We sell overhead raceway that carries fibre patch cords above the racks in data centres. Customers need a 45-degree ramp that takes a run from one level to another.

1. Volume: 6,000 ramps a year.
2. Both ends level. The rise is 150 mm, and the hangers take up 15 mm either way. The ramp may use 380 mm of the run's length.
3. Both ends must carry our line's end section, which straight lengths and brackets already share. Inside it is 240 mm wide at the floor and 100 mm deep, with a 3 mm floor and walls leaning out 1 degree. It has four T-slots: two under the floor, 88 mm either side of the middle, and one on each wall, 78.5 mm above the underside. Each is 22.6 mm over its rails and 12.5 mm high, with an 11 mm opening and 17 x 5 mm of room behind the lips. It may close by 1 mm inward, and must be at least 30 mm long.
4. For larger rises, customers must be able to add a stock straight length within the ramp.
5. Cords are laid in from above with their connectors on. Nowhere in the channel may they bend below 40 mm radius, meet a step above 1 mm, or touch a fastener.
6. A full channel weighs 14 kg a metre. The ramp must carry that even when only its high end is held. Pulling cords puts 100 N along the channel.
7. Put together and taken apart without tools. Under 1.5 kg, for work overhead.
8. Indoors, 5 to 45 C. Plastics to UL 94 V-0.
9. Leave provision for a snap-on cover, to be designed later.
10. Works cost under 25 euros a ramp, moulds apart.
11. We are an injection moulder. Our mould slides move only along a mould's axes, and our press injects at up to 150 MPa. Simple bench work is available.

The designer's answer:

**What the cords and the hangers ask**

The cords' path through a ramp of this size is about 384 mm long. At 14 kg a metre that is 5.4 kg, so I design for 55 N of cords. The worst case is the ramp held only by its high end. With 12 N of its own weight, 67 N then acts about 160 mm from that end and gives 11 N m there. Any joint must also stand 100 N of pull along the channel.

The 40 mm radius applies to the whole depth of the channel. A cord at the top of a full channel counts as much as one on the floor.

**Two elbows and a coupler**

A one-piece S has the fewest parts, but nobody can add a straight length in its slope. Two elbows with a socket moulded on one of them would save a piece, but the stock length would then fit on one side only. So I take two elbows with the line's section at all four ends, and one separate coupler on the slope. A larger rise needs a stock length, a second coupler and eight more hand screws.

**Two bends with different radii**

The lower elbow has a hollow floor, so its tightest place is the rim. With the underside at 150 mm radius and the rim 103 mm above it, the rim runs at 47 mm. An underside below 143 mm would break the 40 mm rule there.

The upper elbow has a crowned floor, so its tightest place is the floor itself. An underside of 48 mm plus 3.3 mm of floor gives the cords 51.3 mm. Using 150 mm here as well would lengthen the ramp by 102 x sin 45 = 72 mm, to 404 mm, and raise it by another 30 mm. Both would miss the brief.

With straight ends of 55 mm on the lower elbow and 49 mm on the upper one, the ramp is 332 mm long and rises 146 mm.

**A thin channel in rigid PVC**

High-impact rigid PVC resists flame by its nature and costs less than flame-retardant ABS or polycarbonate blends, so the price aim settles it. The floor is 3.3 mm in the bend and 3 mm at the mouths, and the walls thin to about 2 mm at the mouths' top edge. A 5 mm wall throughout would add about 0.4 kg and bring the ramp to nearly 1.6 kg. Instead, the upper wall rail runs round the bend as a flange, and low ribs join the floor rails.

**Crossing the joint without a snag**

The elbows stop 20 mm apart against the coupler, so something must carry the cords across. A thin U-shaped liner, 84 mm long, reaches 32 mm into each elbow. It is 2.2 mm thick and runs out to a rounded edge of 0.5 mm. With 0.25 mm of play beneath it, the step is 0.75 mm.

An outer wall, 58 mm long, forms a groove with the liner, and the elbow's end stands in it. The liner and the elbow's mouth taper alike, so the elbow enters loosely and ends close.

**Clamping by hand**

T-bolts with nuts would suit the slots, but they make sixteen loose pieces, and only friction would hold once the plastic creeps. I choose eight hand screws that tap straight into the coupler, with no nuts or inserts.

From the coupler, four tongues run 20 mm into each elbow's T-slots. A screw passes through each, and the knob's hub squeezes the slot's lips against the tongue's wings. With 1.5 N m from a firm hand and friction of 0.3, a screw clamps with about 1,500 / (0.3 x (7 + 2.2) + 0.25) = 500 N. Four of them, at a cautious friction of 0.2 on one face, hold 400 N along the channel.

Each screw's point also stands 1.9 mm deep in a conical seat in the elbow. If the clamp slackens, four points of 3.5 mm2 at a lasting 10 MPa still hold 140 N. About 1.5 mm of wall remains behind each seat, so no steel reaches the cords. Two turns back lift the point 3.2 mm, which frees the elbow while the screw stays in its thread.

**Moulding slots that point the wrong way**

Each elbow's mould opens along the middle of the bend, and the 1-degree lean of the walls serves as draft. The T-slots then lie 22.5 degrees off the mould's axes, out of reach of our slides. Tilting the mould to suit one mouth leaves the other 45 degrees off. Milling would mean eight undercut slots in every elbow.

So eight loose steel cores are laid in by hand for each shot, come out with the elbow, and are drawn from the mouths at the bench. The slots taper by 0.6 degrees a side to let them go. The screw seats would lock a solid core in, so each core needs a pin that forms its seat and is pulled first. The sprue enters the middle of the underside, to shorten the flow, and is drilled out of its pad afterwards.

The coupler's mould opens along the channel, so its grooves and tongues draft from the middle outward. Three slides form the cells between its ribs and the screw holes.

**Knobs and bought screws**

The screws are standard hexagon-head tapping screws, ISO 1479 ST4.8 x 19 with a point, in zinc-plated steel. Each knob is V-0 ABS moulded over the screw's head, so the hexagon carries the torque. PVC suits this piece badly, as a shot of a few grams would leave it too long in a hot barrel. The knob is 26 mm across. Its 8 mm hub lifts the rim over the coupler's ribs.

**Provision for a cover**

In the middle of each bend, both walls carry a small catch with a 16 mm window in the flange below it. A cover's tab can pass through and snap under the catch. The window also lets the mould's steel reach the catch from below.

**Order of assembly**

The knobs come moulded on their screws. On site, the lower elbow is pushed into the coupler up to the stop, then the upper elbow from the other side. All eight screws are turned in until their hubs sit tight on the lips. The ramp is then hung in the run and joined to it by a further coupler at each end, which is not part of the ramp. Then the cords are laid in.

**Check against the brief**

*Shape and fit.* The rise of 146 mm (150 ± 15) and the length of 332 mm (at most 380) are met. The end section is met: it has the line's sizes at the mouths, the T-slots close by 0.95 mm of the 1 mm allowed, and the shortest T-slot is 35 mm long. Adding a stock length is met in layout, but stock ends have no seats for the points. They need drilling in a jig, or the points must press their own. Customers have no jig and pressing is unproven, so we drill the seats at our bench, in both ends of every stock length, before sale. They lie 10 mm from the mouth and go 1.5 mm into the 3 mm wall, as in the elbows, which leaves 3 - 1.5 = 1.5 mm between steel and cords. With these seats a stock length fits, but the need is not met until the liner's edge is thinned, as said under Cords, and the wall locks named under Loads hold the longer ramp too. The run's lengths next to a ramp need the seats too, so one that already hangs must be exchanged for a drilled one.

*Cords.* Laying in from above is met. The smallest radius is 47 mm, above the 40 mm: met. The step of 0.75 mm in an elbow leaves 0.25 mm for tolerance and warp, so it isn't shown until gauged. In a stock length with a plain 3 mm floor it is 3.55 + 0.5 - 3 = 1.05 mm whenever the knobs are slack: missed, so the liner's edge must be thinned. No fastener reaches the cords: met.

*Loads.* Held by its high end, the ramp puts 11 N m / 78.5 mm = 140 N on two wall slots, or 70 N each. At the middle joint, about 43 N acts at 0.1 m, which gives 27 N a slot. One firmly tightened screw holds about 100 N, which covers both cases and the 100 N pull, each taken singly. Together they ask 70 + 25 = 95 N, too close to rely on, so the wall locks must bear both. But the thread's own drag takes some of the torque, and PVC creeps, so the clamp is still to be tested. At 0.5 N m, four screws hold only about 130 N, or 33 N each, and a slack screw's point holds a lasting 35 N. Neither reaches 70 N, so a loaded ramp could fall: not met. Before release, each wall slot, stock ends included, needs a captive lock that is worked by hand and holds this load and the pull with the screw slack, and a ramp must be loaded by its high end. A stock length in the slope raises the load. With 300 mm of it, the added cords weigh 41 N and act about 0.24 m from the high end, which gives 10 N m. The 43 N below them hang 0.21 m further out, which gives another 9 N m. That makes 30 N m in all, or about 190 N a slot, before the length's own weight. So the locks must be sized for the longest length that we allow in a slope.

*Handling.* The layout needs no tools, but forming the eight threads with bare fingers is to be tested. The mass is 1.18 kg, under 1.5 kg: met. Cover provision: met, by the catches and windows on both elbows.

*Flame and temperature.* V-0 is to be tested at the thinnest sections, and the clamp at 45 C.

*Cost.* Not costed, and to be priced against the 25 euros before release. PVC, screws without nuts or inserts, and unmilled slots serve it. The loose cores work against it, with 96,000 to handle each year. So do the wall locks, the knobs' tethers and the drilling of stock ends.

*Press.* Filling an elbow should take about 140 MPa of the 150 available. That is an estimate with under a tenth to spare, to be worked out before the mould is cut and then tested. If it proves too high, a second sprue must be added.

The screws are not captive, and nine turns take one out above live racks. Before release, each knob needs a V-0 tether to the coupler, at some added cost. Until then, work overhead is not safe. The tether must not wind up over those nine turns, so its swivel on the knob and its anchor on the coupler are still to be worked out. The model still lacks these tethers, the wall locks and the thinner liner edge. Two more weak spots stay open. Between fixed lengths, an elbow comes out only after the neighbouring length is drawn back about 55 mm, and whether the hangers let it slide that far must be confirmed. The upper elbow may warp, so its ends must be gauged on the first shots, and the mould corrected if they are out.

design.py (build123d, millimetres) builds the pieces and their assembly, and ends with product, the parts list, where each made piece names the folder of its shop programs. Its other words: bodies: what moves as one, the first standing still; joins: how the copies of a body hold; joints: a tree, each at 0 in the pose drawn; after: joints that move first; holds_by: the pair that keeps a setting, or hand, or load; stops: copies that meet at the end of a range; order: each copy with the way it comes from, and how far; show: about six seconds of the product at work; stands: false if it is held, hung or bolted down; mounted: what a wall, door or bench holds; comes_out: pulls right out; part_of: the larger machine; carries: the load of its use; yearly: how many are made in a year; spec: the ratings, loads, sizes and flows of such a product; tools: tool points with their payload.

FILE: design.py
"""Fibre raceway ramp, 240 mm: two 45 degree elbows, a coupler and eight hand screws."""
from collections import namedtuple
from math import ceil, copysign, radians, tan

from build123d import *


# Channel: the maker's own 240 x 100 raceway section. In elbows and coupler x is across, y up, z along.
WIDTH, HEIGHT, WALL = 246, 103, 3.3  # the wall tapers to 3 at the mouths
CORNER = 15
RIM, RIM_R = 2.3, 0.7  # the wall's top edge
BEND = 45
DRAFT, LEAN = 0.6, 1  # of ribs and cores, and of the walls
SLOPE, WALL_SLOPE = tan(radians(DRAFT)), tan(radians(LEAN))
SINK = 1  # how far a rib is drawn into the wall that carries it

# T-slots, the maker's own: they take a coupler's tongues or a bracket's bolts.
# A level is a distance outward from the channel's outer face.
FLOOR_SLOT_X, WALL_SLOT_Y = 88, 78.5
RAIL_W, RAIL_H, RAIL_R, LIP_GAP = 22.6, 12.5, 1, 11
TRACK_W = 17  # behind the lips
GROOVE, TRACK = (0.5, 3), (4.8, 9.8)  # levels of the grooves under and over the inner ribs, at the mouth
SEAT_Z = 10  # from the mouth to the seat for a hand screw's point; both ends have them alike
SEAT_D, SEAT_LEVEL, SEAT_ANGLE = 1.6, -1.5, 25  # its bottom, and its flank
FLANGE_Y = WALL_SLOT_Y + RAIL_W / 2

# Elbows: radius of the underside (positive: hollow floor), straight at each end,
# lengths of the rails, and the slant of their inner ends
Elbow = namedtuple("Elbow", "radius straight floor_rail wall_rail slant")
UP = Elbow(150, 55, 45, 44, 0)
DOWN = Elbow(-48, 49, 40, 35, 25)
KEEL_W, KEEL_H = 2, 3  # low ribs from rail to rail
WINDOW_W, WINDOW_L, WINDOW_LEVEL = 5, 16, 0.6
CATCH_OUT, CATCH_W, CATCH_H, CATCH_Y = 4, 4, 8, 88.5
EJECTOR_D, EJECTOR_DEEP, EJECTOR_X, EJECTOR_ANGLE = 10, 0.2, 103, 17
GATE_PAD_D, GATE_PAD_H = 13, 1.2
SPOT_D, SPOT_ANGLE = 6.5, 118  # a drill takes the sprue out of its pad

# Coupler
PLAY = 0.25  # under the liner and under the lips, until the knobs draw the elbow in
FLOAT = 0.3  # between an elbow and the outer wall
SLOT_PLAY = 0.4  # beside the rails, and round the rest of a tongue
LEAD_IN = 0.6  # on the tongues and the outer wall
LINER_L, LINER_T, LINER_R = 84, 2.2, 2
BEVEL, BEVEL_L, EDGE_T, EDGE_R = 10, 8, 0.5, 0.2  # the liner runs out to a round edge
SLEEVE_L, SLEEVE_T = 58, 2.5  # the outer wall
SPINE_L, SPINE_H, SPINE_R, SPINE_TOP = 20, 19.5, 38, 84  # the ladder; the elbows stop against it
RIB = 2.2
BRIDGE_W, CELLS = 37, 5  # a bridge over each floor slot, and even cells between the two
WALL_RIBS_Y = (16, 52)
GUSSET_TIP = 4.5
HOOD_Y, HOOD_R = 81, 2
WEB_TOP, WEB_R = 93, 12
BOSS_D, BOSS_BORE = 8, 4.4
TONGUE_L, WING_R = 20, 0.4  # runs inside the T-slot
PILOT_D = 3.8  # the screw forms its own thread in it
POCKET_W, ROOT_POCKET_L, ROOT_POCKET_AT = 5, 3.5, 7  # in a tongue, against sink
TIP_POCKET_H, TIP_POCKET_L = 6, 4.5  # half-way up, where it takes little strength

# Hand screw
KNOB_D, KNOB_T, KNOB_EDGE, KNOB_DRAFT = 26, 8.5, 0.8, 1
HUB_D, HUB_H = 16.5, 8
KNOB_RIM, KNOB_FACE = 2.4, 3.5
DISH_D, DISH_DEEP = 14.5, 1.5
SOCKET_AF, BOSS_AF, POCKETS_AF, SPOKE = 6, 9, 13, 1.4
POCKETS_DEEP = 4  # their floor covers the screw's head
HEAD_SEAT = 5.2  # the screw's head above the hub's face
THREAD_D, PITCH, SCREW_L = 4.8, 1.6, 19  # tapping screw ISO 1479 ST4.8 x 19, form C
HEX_AF, HEAD_H, HEX_EDGE, POINT_L, POINT_ANGLE = 8, 3.8, 0.5, 4.5, 45

HALF_TURN = Rot(0, 180, 0)
OUTWARD = Rot(-90, 0, 0)
SIDES = (1, -1)
STANDING = (Align.CENTER, Align.CENTER, Align.MIN)
REACH = (LINER_L - SPINE_L) / 2  # of the liner into an elbow
MOUTH_IN = REACH * SLOPE - WALL  # an elbow's end widens by the liner's draft, so that the liner lies on it


def wall_x(y, level=0):
    return WIDTH / 2 + level + y * WALL_SLOPE


def on_floor(x):
    """A place in the section, under the floor, with its y pointing outward."""
    return Location((x, 0), 180)


def on_wall(y, side=1):
    """The same on a wall, level with the foot of its T-slot."""
    return Location((side * wall_x(WALL_SLOT_Y), y), -side * 90)


FLOOR_SLOTS = [on_floor(side * FLOOR_SLOT_X) for side in SIDES]
WALL_SLOTS = [on_wall(WALL_SLOT_Y, side) for side in SIDES]
SLOTS = WALL_SLOTS + FLOOR_SLOTS


def strip(width, low, high, slope=0):
    """A rectangle between two levels, or a trapezoid that has the width at level 0."""
    with BuildSketch() as sketch:
        foot, top = width / 2 - low * slope, width / 2 - high * slope
        Polygon((-foot, low), (foot, low), (top, high), (-top, high), align=None)
    return sketch.sketch


def trough(level, top):
    """The channel's outline at a level, filled up to top."""
    with BuildSketch() as sketch:
        add(strip(WIDTH + 2 * level, -level, top, -WALL_SLOPE))
        fillet(sketch.vertices().group_by(Axis.Y)[0], CORNER + level)
    return sketch.sketch


def band(inner, outer, top):
    """A U between two levels."""
    with BuildSketch() as sketch:
        add(trough(outer, top))
        add(trough(inner, top), mode=Mode.SUBTRACT)
    return sketch.sketch


def drafted(sketch, length, true_at=0, angle=DRAFT):
    """Prisms along z that narrow by the draft and have the sketch's size at z = true_at."""
    prisms = []
    for face in sketch.faces():
        with BuildPart() as prism:
            extrude(face, length, dir=(0, 0, 1))
            draft(prism.faces() - prism.faces().filter_by(Plane.XY), Plane.XY.offset(true_at), angle)
        prisms += prism.solids()
    return Part(prisms)


def funnel(level, length, angle):
    """The channel's room, narrowing along z from a level."""
    return drafted(trough(level, HEIGHT + length), length, angle=angle)


# ---------------------------------------------------------------- elbows

def round_bend(elbow, angle):
    """The section's place, so many degrees before the middle of the bend."""
    return Pos(0, elbow.radius) * Rot(copysign(1, elbow.radius) * angle, 0, 0) * Pos(0, -elbow.radius)


def mouth(elbow):
    """An end face, with z pointing into the elbow."""
    return round_bend(elbow, BEND / 2) * Pos(0, 0, -elbow.straight)


def swept(section, elbow):
    """A section carried from end to end: straight, bend, straight."""
    with BuildPart() as part:
        extrude(mouth(elbow) * section, elbow.straight, dir=Plane(mouth(elbow)).z_dir)
        mirror(about=Plane.XY)
        revolve(round_bend(elbow, BEND / 2) * section, Axis((0, elbow.radius, 0), (-elbow.radius, 0, 0)), BEND)
    return part.part


def rail_outline():
    with BuildSketch() as section:
        add(strip(RAIL_W, -SINK, RAIL_H, SLOPE))
        fillet(section.vertices().group_by(Axis.Y)[-1], RAIL_R)
    return section.sketch


def t_slot(elbow):
    """The room between two rails. It narrows from the mouth, so that its core draws."""
    with BuildSketch() as section:
        add([strip(LIP_GAP, GROOVE[0], RAIL_H + SINK), strip(TRACK_W, *GROOVE), strip(TRACK_W, *TRACK)])
    return drafted(section.sketch, elbow.straight)


def channel_section():
    with BuildSketch() as flange:  # the upper wall rail, with an open groove behind its lip
        add(rail_outline())
        Polygon((-TRACK_W / 2, -SINK), (RAIL_W, -SINK), (RAIL_W, RAIL_H), (-LIP_GAP / 2, RAIL_H),
                (-LIP_GAP / 2, TRACK[1] + PLAY), (-TRACK_W / 2, TRACK[1]), align=None, mode=Mode.SUBTRACT)
    with BuildSketch() as section:
        add(band(-WALL, 0, HEIGHT))
        Polygon((wall_x(CATCH_Y), CATCH_Y), (wall_x(HEIGHT, SINK), HEIGHT), (wall_x(HEIGHT, RIM - WALL), HEIGHT),
                align=None, mode=Mode.SUBTRACT)  # the wall thins above the flange
        fillet(section.vertices().group_by(Axis.Y)[-1], RIM_R)
        with Locations(WALL_SLOTS[0]):
            add(flange.sketch)
        with Locations(*[on_floor(FLOOR_SLOT_X + side * (RAIL_W + TRACK_W) / 4) for side in SIDES]):
            add(strip(KEEL_W, -SINK, KEEL_H))
        split(bisect_by=Plane.YZ)
        mirror(about=Plane.YZ)
    return section.sketch


def along_rails(bar, elbow, on_walls):
    """A bar at both wall or both floor T-slots, from the mouth to the rails' inner end."""
    foot, length = (WALL_SLOT_Y - RAIL_W / 2, elbow.wall_rail) if on_walls else (-RAIL_H, elbow.floor_rail)
    with BuildPart() as part:
        with Locations(*(WALL_SLOTS if on_walls else FLOOR_SLOTS)):
            add(bar)
        split(bisect_by=Plane(Pos(0, foot, length) * Rot(elbow.slant, 0, 0)), keep=Keep.BOTTOM)
    return part.part


def seats(elbow, slots):
    """The middle of each seat's bottom, at both ends, with z pointing outward."""
    return [end * mouth(elbow) * slot * Pos(0, SEAT_LEVEL, SEAT_Z) * OUTWARD for end in (Location(), HALF_TURN) for slot in slots]


def windows(low):
    """The openings in both flanges for an optional cover's tabs, from a height upward."""
    with BuildPart() as part:
        with Locations((wall_x(WALL_SLOT_Y, WINDOW_LEVEL), low)):
            Box(WINDOW_W, HEIGHT - low, WINDOW_L, align=(Align.MIN, Align.MIN, Align.CENTER))
        mirror(about=Plane.YZ)
    return part.part


def catches():
    """The barbs over the windows, under which the tabs snap."""
    with BuildPart() as part:
        for y, out, width in ((CATCH_Y, CATCH_OUT, CATCH_W), (CATCH_Y + CATCH_H, 0, CATCH_W / 2)):
            with BuildSketch(Plane.XZ.offset(-y)):
                with Locations((wall_x(y, -RIM), 0)):
                    RectangleRounded(out + RIM, width, width / 3, align=(Align.MIN, Align.CENTER))
        loft()
        mirror(about=Plane.YZ)
    return part.part


def make_elbow(elbow, spotted=True):
    """Without the spot it is the moulding, before its sprue is taken off."""
    with BuildPart() as rails:
        extrude(rail_outline(), elbow.straight, dir=(0, 0, 1))
        add(t_slot(elbow), mode=Mode.SUBTRACT)
    with BuildPart() as part:
        add(swept(channel_section(), elbow))
        with Locations(mouth(elbow), HALF_TURN * mouth(elbow)):
            add([along_rails(rails.part, elbow, on_walls) for on_walls in (True, False)])
            add(funnel(MOUTH_IN, elbow.straight - SINK, DRAFT), mode=Mode.SUBTRACT)
        with Locations(*seats(elbow, SLOTS)):
            Cone(SEAT_D / 2, SEAT_D / 2 + WALL * tan(radians(SEAT_ANGLE)), WALL, align=STANDING, mode=Mode.SUBTRACT)
        add(windows(WALL_SLOT_Y), mode=Mode.SUBTRACT)
        add(catches())
        with Locations(*[round_bend(elbow, step * EJECTOR_ANGLE) * Pos(side * EJECTOR_X, WALL - EJECTOR_DEEP) * OUTWARD
                         for step in (-1, 0, 1) for side in SIDES]):  # ejector marks
            Cone(EJECTOR_D / 2, EJECTOR_D / 2 + SINK / 2, SINK, align=STANDING, mode=Mode.SUBTRACT)
        with BuildSketch(Plane.XZ.offset(-SINK)):  # the sprue's pad, and the spot where the sprue was
            Circle(GATE_PAD_D / 2)
        extrude(amount=SINK + GATE_PAD_H)
        if spotted:
            with Locations(Pos(0, -GATE_PAD_H) * OUTWARD):
                Cone(SPOT_D / 2, 0, SPOT_D / 2 / tan(radians(SPOT_ANGLE / 2)), align=STANDING, mode=Mode.SUBTRACT)
    return part.part


def make_up_elbow():
    return make_elbow(UP)


def make_down_elbow():
    return make_elbow(DOWN)


# ---------------------------------------------------------------- coupler

LINER_OUT = MOUTH_IN - PLAY
SLEEVE_OUT = FLOAT + SLEEVE_T
CELL_PITCH = (2 * FLOOR_SLOT_X - BRIDGE_W) / CELLS
FLOOR_RIBS_X = [*((k - CELLS / 2) * CELL_PITCH for k in range(CELLS + 1)),
                *(side * (FLOOR_SLOT_X + BRIDGE_W / 2) for side in SIDES)]
CELL_L = SPINE_L - 2 * RIB
DEEP = SPINE_H - (LINER_OUT - LINER_T + SLEEVE_T)  # the cells over the T-slots reach the liner
INWARD = Pos(0, SPINE_H) * Rot(90, 0, 0)  # on the ladder's edge, z pointing at the channel
SCREW_Z = SPINE_L / 2 + SEAT_Z
NECK = (GROOVE[0] + SLOT_PLAY, RAIL_H - SLOT_PLAY)  # a tongue's levels
SCREW_PLACES = [end * slot * Pos(0, 0, SCREW_Z) * OUTWARD for end in (Location(), HALF_TURN) for slot in SLOTS]


def ladder_outline(top):
    with BuildSketch() as sketch:
        add(strip(2 * wall_x(WALL_SLOT_Y, SPINE_H), -SPINE_H, top))
        fillet(sketch.vertices().group_by(Axis.Y)[0], SPINE_R)
    return sketch.sketch


def floor_cells():
    """The ladder's cells under the floor. Those over the T-slots hold a cored boss."""
    with BuildSketch() as plain:
        with GridLocations(CELL_PITCH, 0, CELLS, 1):
            Rectangle(CELL_PITCH - RIB, CELL_L)
    with BuildSketch() as bridge:
        with GridLocations(BRIDGE_W / 2, (CELL_L + RIB) / 2, 2, 2):
            Rectangle(BRIDGE_W / 2 - RIB, (CELL_L - RIB) / 2)
        Circle(BOSS_D / 2, mode=Mode.SUBTRACT)
        Circle(BOSS_BORE / 2)
    with BuildPart() as cells:
        with Locations(on_floor(0) * INWARD):
            add(drafted(plain.sketch, SPINE_H - SLEEVE_OUT))
        with Locations(*[slot * INWARD for slot in FLOOR_SLOTS]):
            add(drafted(bridge.sketch, DEEP))
    return cells.part


def wall_cells():
    """The ladder's cells on one wall and round its corner."""
    low, high = WALL_RIBS_Y
    with BuildSketch() as plain:
        with Locations((RIB / 2, 0)):
            Rectangle(high + SPINE_H, CELL_L, align=(Align.MIN, Align.CENTER))  # runs right out at the corner
        with Locations((high - low, 0)):
            Rectangle(RIB, CELL_L, mode=Mode.SUBTRACT)
    with BuildSketch() as bridge:
        with GridLocations(0, (CELL_L + RIB) / 2, 1, 2):
            Rectangle(HOOD_Y - high - RIB / 2, (CELL_L - RIB) / 2, align=(Align.MIN, Align.CENTER))
    with BuildPart() as cells:
        with Locations(on_wall(high) * INWARD):
            add(drafted(plain.sketch, wall_x(WALL_SLOT_Y, SPINE_H) - max(FLOOR_RIBS_X) - RIB / 2))
        extrude(trough(SLEEVE_OUT, HEIGHT), SPINE_L, both=True, mode=Mode.SUBTRACT)
        with Locations(on_wall(HOOD_Y) * INWARD):
            add(drafted(bridge.sketch, DEEP))
    return cells.part


def tongue_holes():
    """A tongue's pilot hole, with a lead-in, and the pocket in its root; z is the screw's axis."""
    with BuildSketch() as pocket:
        RectangleRounded(POCKET_W, ROOT_POCKET_L, SINK)
    with BuildPart() as pins:
        with BuildSketch(Plane.XZ):
            taper = (NECK[1] - NECK[0]) / 2 * SLOPE
            Polygon((0, GROOVE[0]), (PILOT_D / 2 - taper, GROOVE[0]), (PILOT_D / 2 + taper, NECK[1] - LEAD_IN),
                    (THREAD_D / 2 + PLAY, NECK[1]), (THREAD_D / 2 + PLAY, SPINE_H), (0, SPINE_H), align=None)
        revolve(axis=Axis.Z)
        with Locations(Pos(0, ROOT_POCKET_AT, SPINE_H) * HALF_TURN):
            add(drafted(pocket.sketch, SPINE_H - NECK[0] - SLEEVE_T))
    return pins.part


def tongue():
    """Runs in an elbow's T-slot and holds a hand screw. The knob squeezes the lips against its wings,
    and the screw's point then stands in the elbow's seat, so that a slack knob still holds 35 N,
    but not the 70 N of a ramp held only by its high end."""
    tip, neck = SPINE_L / 2 + TONGUE_L, LIP_GAP - 2 * SLOT_PLAY
    with BuildSketch() as section:
        add([strip(neck, *NECK), strip(TRACK_W - 2 * SLOT_PLAY, TRACK[0] + SLOT_PLAY, TRACK[1] - PLAY)])
        fillet(section.vertices().filter_by_position(Axis.X, -LIP_GAP / 2, LIP_GAP / 2).filter_by_position(Axis.Y, *TRACK), WING_R)
    with BuildSketch() as pocket:
        RectangleRounded(POCKET_W, TIP_POCKET_H, SINK)
    with BuildPart() as part:
        add(drafted(section.sketch, tip, SPINE_L / 2))
        chamfer(part.faces().sort_by(Axis.Z)[-1].edges(), LEAD_IN)
        with Locations(Pos(0, sum(NECK) / 2, tip) * HALF_TURN):
            add(drafted(pocket.sketch, TIP_POCKET_L), mode=Mode.SUBTRACT)
        with Locations(Pos(0, 0, SCREW_Z) * OUTWARD):
            add(tongue_holes(), mode=Mode.SUBTRACT)
    return part.part


def liner():
    """One half. It covers the joint inside, and runs out to a thin round edge that cords slide over."""
    with BuildPart() as part:
        add(drafted(band(LINER_OUT - LINER_T, LINER_OUT, HEIGHT), LINER_L / 2, SPINE_L / 2))
        fillet(part.faces().sort_by(Axis.Z)[-1].edges().group_by(Axis.Y)[-1], LINER_R)
        with Locations(Pos(0, 0, LINER_L / 2) * HALF_TURN):
            add(funnel(-WALL - PLAY - EDGE_T, BEVEL_L, BEVEL), mode=Mode.SUBTRACT)
        fillet(part.faces().sort_by(Axis.Z)[-1].edges().filter_by_position(Axis.Y, 0, WALL_SLOT_Y), EDGE_R)
    return part.part


def sleeve():
    """One half of the outer wall, cut away for the rails."""
    with BuildSketch() as section:
        add(band(FLOAT, SLEEVE_OUT, WALL_SLOT_Y - RAIL_W / 2 - SLOT_PLAY))
        with Locations(*FLOOR_SLOTS):
            add(strip(RAIL_W + 2 * SLOT_PLAY, 0, RAIL_H), mode=Mode.SUBTRACT)
    with BuildPart() as part:
        add(drafted(section.sketch, SLEEVE_L / 2, SPINE_L / 2))
        with Locations(Pos(0, 0, SLEEVE_L / 2) * HALF_TURN):
            add(funnel(FLOAT + (SLEEVE_L - SPINE_L) / 2 * SLOPE + LEAD_IN, BEVEL_L, BEVEL), mode=Mode.SUBTRACT)
    return part.part


def gusset():
    with BuildPart() as part:
        add(drafted(strip(RIB, SINK, SPINE_H - PLAY), SLEEVE_L / 2))
        with BuildSketch(Plane.YZ):
            Polygon((SPINE_H, SPINE_L / 2), (SPINE_H, SLEEVE_L / 2), (GUSSET_TIP, SLEEVE_L / 2), align=None)
        extrude(amount=RIB, both=True, mode=Mode.SUBTRACT)
    return part.part


def make_coupler():
    with BuildSketch() as spine:
        add(ladder_outline(SPINE_TOP))
        add(trough(SINK, SPINE_TOP), mode=Mode.SUBTRACT)
        with Locations(*FLOOR_SLOTS):  # bridges, down to the liner: the elbows' stops
            add(strip(BRIDGE_W + RIB, LINER_OUT - SINK, SLEEVE_OUT))
        low = WALL_RIBS_Y[1] - RIB / 2
        with Locations(on_wall((low + SPINE_TOP) / 2)):
            add(strip(SPINE_TOP - low, LINER_OUT - SINK, SLEEVE_OUT))
        with Locations(on_wall((HOOD_Y + FLANGE_Y) / 2)):  # the hood that ends the ladder
            add(strip(FLANGE_Y - HOOD_Y, SPINE_H - RIB, SPINE_H))
        with Locations(on_wall(FLANGE_Y - RIB / 2)):
            add(strip(RIB, RAIL_H, SPINE_H))
        fillet(spine.vertices().group_by(Axis.Y)[-1].sort_by(Axis.X)[-1], HOOD_R)
        split(bisect_by=Plane.YZ)
        mirror(about=Plane.YZ)
    with BuildSketch() as web:  # joins liner, sleeve and hood
        add(trough(RAIL_H + RIB, WEB_TOP))
        fillet(web.vertices().group_by(Axis.Y)[-1], WEB_R)
        add(trough(LINER_OUT - SINK, WEB_TOP), mode=Mode.SUBTRACT)
        add(band(SINK, SPINE_H - RIB, FLANGE_Y - SINK))
    with BuildPart() as part:
        add(drafted(spine.sketch, SPINE_L / 2, SPINE_L / 2))
        extrude(ladder_outline(HEIGHT), SPINE_L, mode=Mode.INTERSECT)  # its edge lies on the slides, and needs no draft
        add([liner(), sleeve()])
        extrude(web.sketch, RIB / 2)
        with Locations(*SLOTS):
            add(tongue())
        with Locations(*map(on_floor, FLOOR_RIBS_X), *[on_wall(y, side) for y in WALL_RIBS_Y for side in SIDES]):
            add(gusset())
        mirror(about=Plane.XY)
        add(floor_cells(), mode=Mode.SUBTRACT)
        with Locations(Location(), HALF_TURN):
            add(wall_cells(), mode=Mode.SUBTRACT)
    return part.part


# ---------------------------------------------------------------- hand screws

def make_screw():
    with BuildPart() as part:
        with BuildSketch() as outline:
            RegularPolygon(HEX_AF / 2, 6, major_radius=False)
        extrude(amount=HEAD_H)
        flat, corner = HEX_AF / 2 - 0.05, outline.sketch.bounding_box().max.X + 0.05
        with BuildSketch(Plane.XZ):  # the head's corners are chamfered
            Polygon((0, 0), (flat, 0), (corner, HEX_EDGE), (corner, HEAD_H - HEX_EDGE), (flat, HEAD_H), (0, HEAD_H), align=None)
        revolve(axis=Axis.Z, mode=Mode.INTERSECT)
        Cylinder(THREAD_D / 2, SCREW_L - POINT_L, align=(Align.CENTER, Align.CENTER, Align.MAX))
        with Locations((0, 0, -SCREW_L)):
            Cone(THREAD_D / 2 - POINT_L * tan(radians(POINT_ANGLE / 2)), THREAD_D / 2, POINT_L, align=STANDING)
    return part.part

def make_knob():
    lean, top = tan(radians(KNOB_DRAFT)), HUB_H + KNOB_T
    groove, rim = top - KNOB_FACE, KNOB_D / 2 - KNOB_RIM
    with BuildSketch() as pockets:
        RegularPolygon(POCKETS_AF / 2, 6, major_radius=False)
        RegularPolygon(BOSS_AF / 2, 6, major_radius=False, mode=Mode.SUBTRACT)
        with PolarLocations(0, 3, angular_range=180):
            Rectangle(KNOB_D, SPOKE, mode=Mode.SUBTRACT)
        RegularPolygon(SOCKET_AF / 2, 6, major_radius=False)
    with BuildPart() as part:
        with BuildSketch(Plane.XZ) as profile:  # hub, groove in the back, rim, dished face
            Polygon((0, 0), (HUB_D / 2, 0), (HUB_D / 2 + groove * lean, groove),
                    (rim - (groove - HUB_H) * lean, groove), (rim, HUB_H), (KNOB_D / 2, HUB_H),
                    (KNOB_D / 2 - KNOB_T * lean, top), (rim, top), (DISH_D / 2, top - DISH_DEEP),
                    (0, top - DISH_DEEP), align=None)
            fillet(profile.vertices().group_by(Axis.Y)[-1], KNOB_EDGE)
        revolve(axis=Axis.Z)
        with Locations(Pos(0, 0, top - DISH_DEEP) * HALF_TURN):
            add(drafted(pockets.sketch, POCKETS_DEEP, angle=KNOB_DRAFT), mode=Mode.SUBTRACT)
        with Locations((0, 0, HEAD_SEAT)):
            add(make_screw(), mode=Mode.SUBTRACT)
    return part.part


# ---------------------------------------------------------------- the ramp, its low end on the floor, rising toward +x

UP_AT = Pos(0, 0, RAIL_H) * Plane.YZ.location * mouth(UP).inverse()
COUPLER_AT = UP_AT * HALF_TURN * mouth(UP) * HALF_TURN * Pos(0, 0, SPINE_L / 2)
DOWN_AT = COUPLER_AT * Pos(0, 0, SPINE_L / 2) * mouth(DOWN).inverse()

SCREWS = [COUPLER_AT * place for place in SCREW_PLACES]  # 1 to 4 hold the down elbow, 5 to 8 the up elbow

if __name__ == "__main__":
    knob, screw = make_knob(), make_screw()
    assembly = Compound(children=[
        COUPLER_AT * make_coupler(),  # Coupler-1
        UP_AT * make_up_elbow(),  # Up elbow-1
        DOWN_AT * make_down_elbow(),  # Down elbow-1
        *[place * Pos(0, 0, RAIL_H) * knob for place in SCREWS],  # Knob
        *[place * Pos(0, 0, RAIL_H + HEAD_SEAT) * screw for place in SCREWS],  # Screw
    ])


def z_of(place, sign=1):
    return list(Plane(place).z_dir * sign)


YELLOW = "#f2b316 plastic"
LOOSE = 2 * 360  # two turns back free an elbow
OFF_THREAD = 360 * ceil((SCREW_L - HEAD_SEAT - SLOT_PLAY) / PITCH)
DRAW = 40  # an elbow is then clear of the liner
NUMBERS = range(1, len(SCREWS) + 1)
ENDS = {"down elbow": ("Down elbow-1", 1, NUMBERS[:4]), "up elbow": ("Up elbow-1", -1, NUMBERS[4:])}  # copy, side, its screws

product = {
    "name": "Fibre raceway 45-degree ramp, 240 mm",
    "yearly": 6000,
    "pieces": {
        "Coupler": {"folder": "coupler", "material": "PVC", "finish": YELLOW},
        "Up elbow": {"folder": "up_elbow", "material": "PVC", "finish": YELLOW},
        "Down elbow": {"folder": "down_elbow", "material": "PVC", "finish": YELLOW},
        "Knob": {"folder": "knob", "material": "ABS V0", "finish": YELLOW},
        "Screw": {"bought": f"hexagon head tapping screw ISO 1479 ST{THREAD_D} x {SCREW_L} C", "material": "steel", "finish": "zinc steel",
                  "threads": [{"male": True, "d": THREAD_D, "pitch": -PITCH, "from": [0, 0, 0], "to": [0, 0, -SCREW_L]}]},
    },
    "bodies": {
        "coupler": ["Coupler-1"],
        **{body: [copy] for body, (copy, _, _) in ENDS.items()},
        **{f"knob {n}": [f"Knob-{n}", f"Screw-{n}"] for n in NUMBERS},
    },
    "joins": [[f"Knob-{n}", f"Screw-{n}", "overmould"] for n in NUMBERS],
    "joints": [
        *[{"name": f"knob {n}", "type": "screw", "on": "coupler", "moves": f"knob {n}", "at": list(SCREWS[n - 1].position),
           "axis": z_of(SCREWS[n - 1]), "pitch": PITCH, "range": [0, OFF_THREAD], "comes_out": True}
          for n in NUMBERS],
        # All four knobs of an end clamp its elbow, and only while it is home against the stop
        *[{"name": body, "type": "slide", "on": "coupler", "moves": body, "at": list(COUPLER_AT.position),
           "axis": z_of(COUPLER_AT, sign), "range": [0, DRAW], "comes_out": True,
           "after": {f"knob {n}": LOOSE for n in knobs}, "holds_by": [f"Knob-{knobs[0]}", copy]}
          for body, (copy, sign, knobs) in ENDS.items()],
    ],
    "stops": [{"joint": body, "at": 0, "between": [copy, "Coupler-1"]} for body, (copy, _, _) in ENDS.items()],
    "order": [
        {"put": ["Coupler-1"]},
        *[{"put": [copy], "from": z_of(COUPLER_AT, sign), "travel": DRAW} for copy, sign, _ in reversed(ENDS.values())],
        *[step for n, screw in enumerate(SCREWS, 1) for step in (  # the knob is moulded over its screw, not put on
            {"group": f"hand screw {n}", "steps": [{"put": [f"Screw-{n}"]}, {"put": [f"Knob-{n}"], "from": z_of(screw), "travel": 20}]},
            {"put": [f"@hand screw {n}"], "from": z_of(screw), "travel": 20})],
    ],
    "show": [
        {"move": {f"knob {n}": LOOSE for n in NUMBERS}, "seconds": 1.5},
        {"move": {body: DRAW for body in ENDS}, "seconds": 1.5},
        {"move": {body: 0 for body in ENDS}, "seconds": 1.5},
        {"move": {f"knob {n}": 0 for n in NUMBERS}, "seconds": 1.5},
    ],
    "carries": [{"on": ["Up elbow-1", "Coupler-1", "Down elbow-1"], "newtons": 55}],  # a full channel of cords
    "stands": False,
    "mounted": ["Down elbow-1"],  # in the run's next coupler; at worst the low end is free, and hangs on the joint
    "part_of": "overhead fibre raceway",
    "spec": {
        "size": [332, 307, 261],
        "grams": 1180,
        "mates": [],  # both free ends have the maker's own section, and follow no standard
        "celsius": [5, 45],
        "loads": [{"joint": "knob 1", "newton_metres": 1.5},  # a firm hand, on any of the eight
                  {"on": "Up elbow-1", "newtons": 100, "way": z_of(COUPLER_AT, -1)}],  # cords drawn down the slope
        # The run is taken apart from one end: an elbow comes off once the length beyond it is down
        "swap": {"pull": z_of(COUPLER_AT), "grip": "Down elbow-1", "release": "knob 1", "tools": False,
                 "undo": [f"Knob-{n}" for n in NUMBERS[:4]]},
    },
}
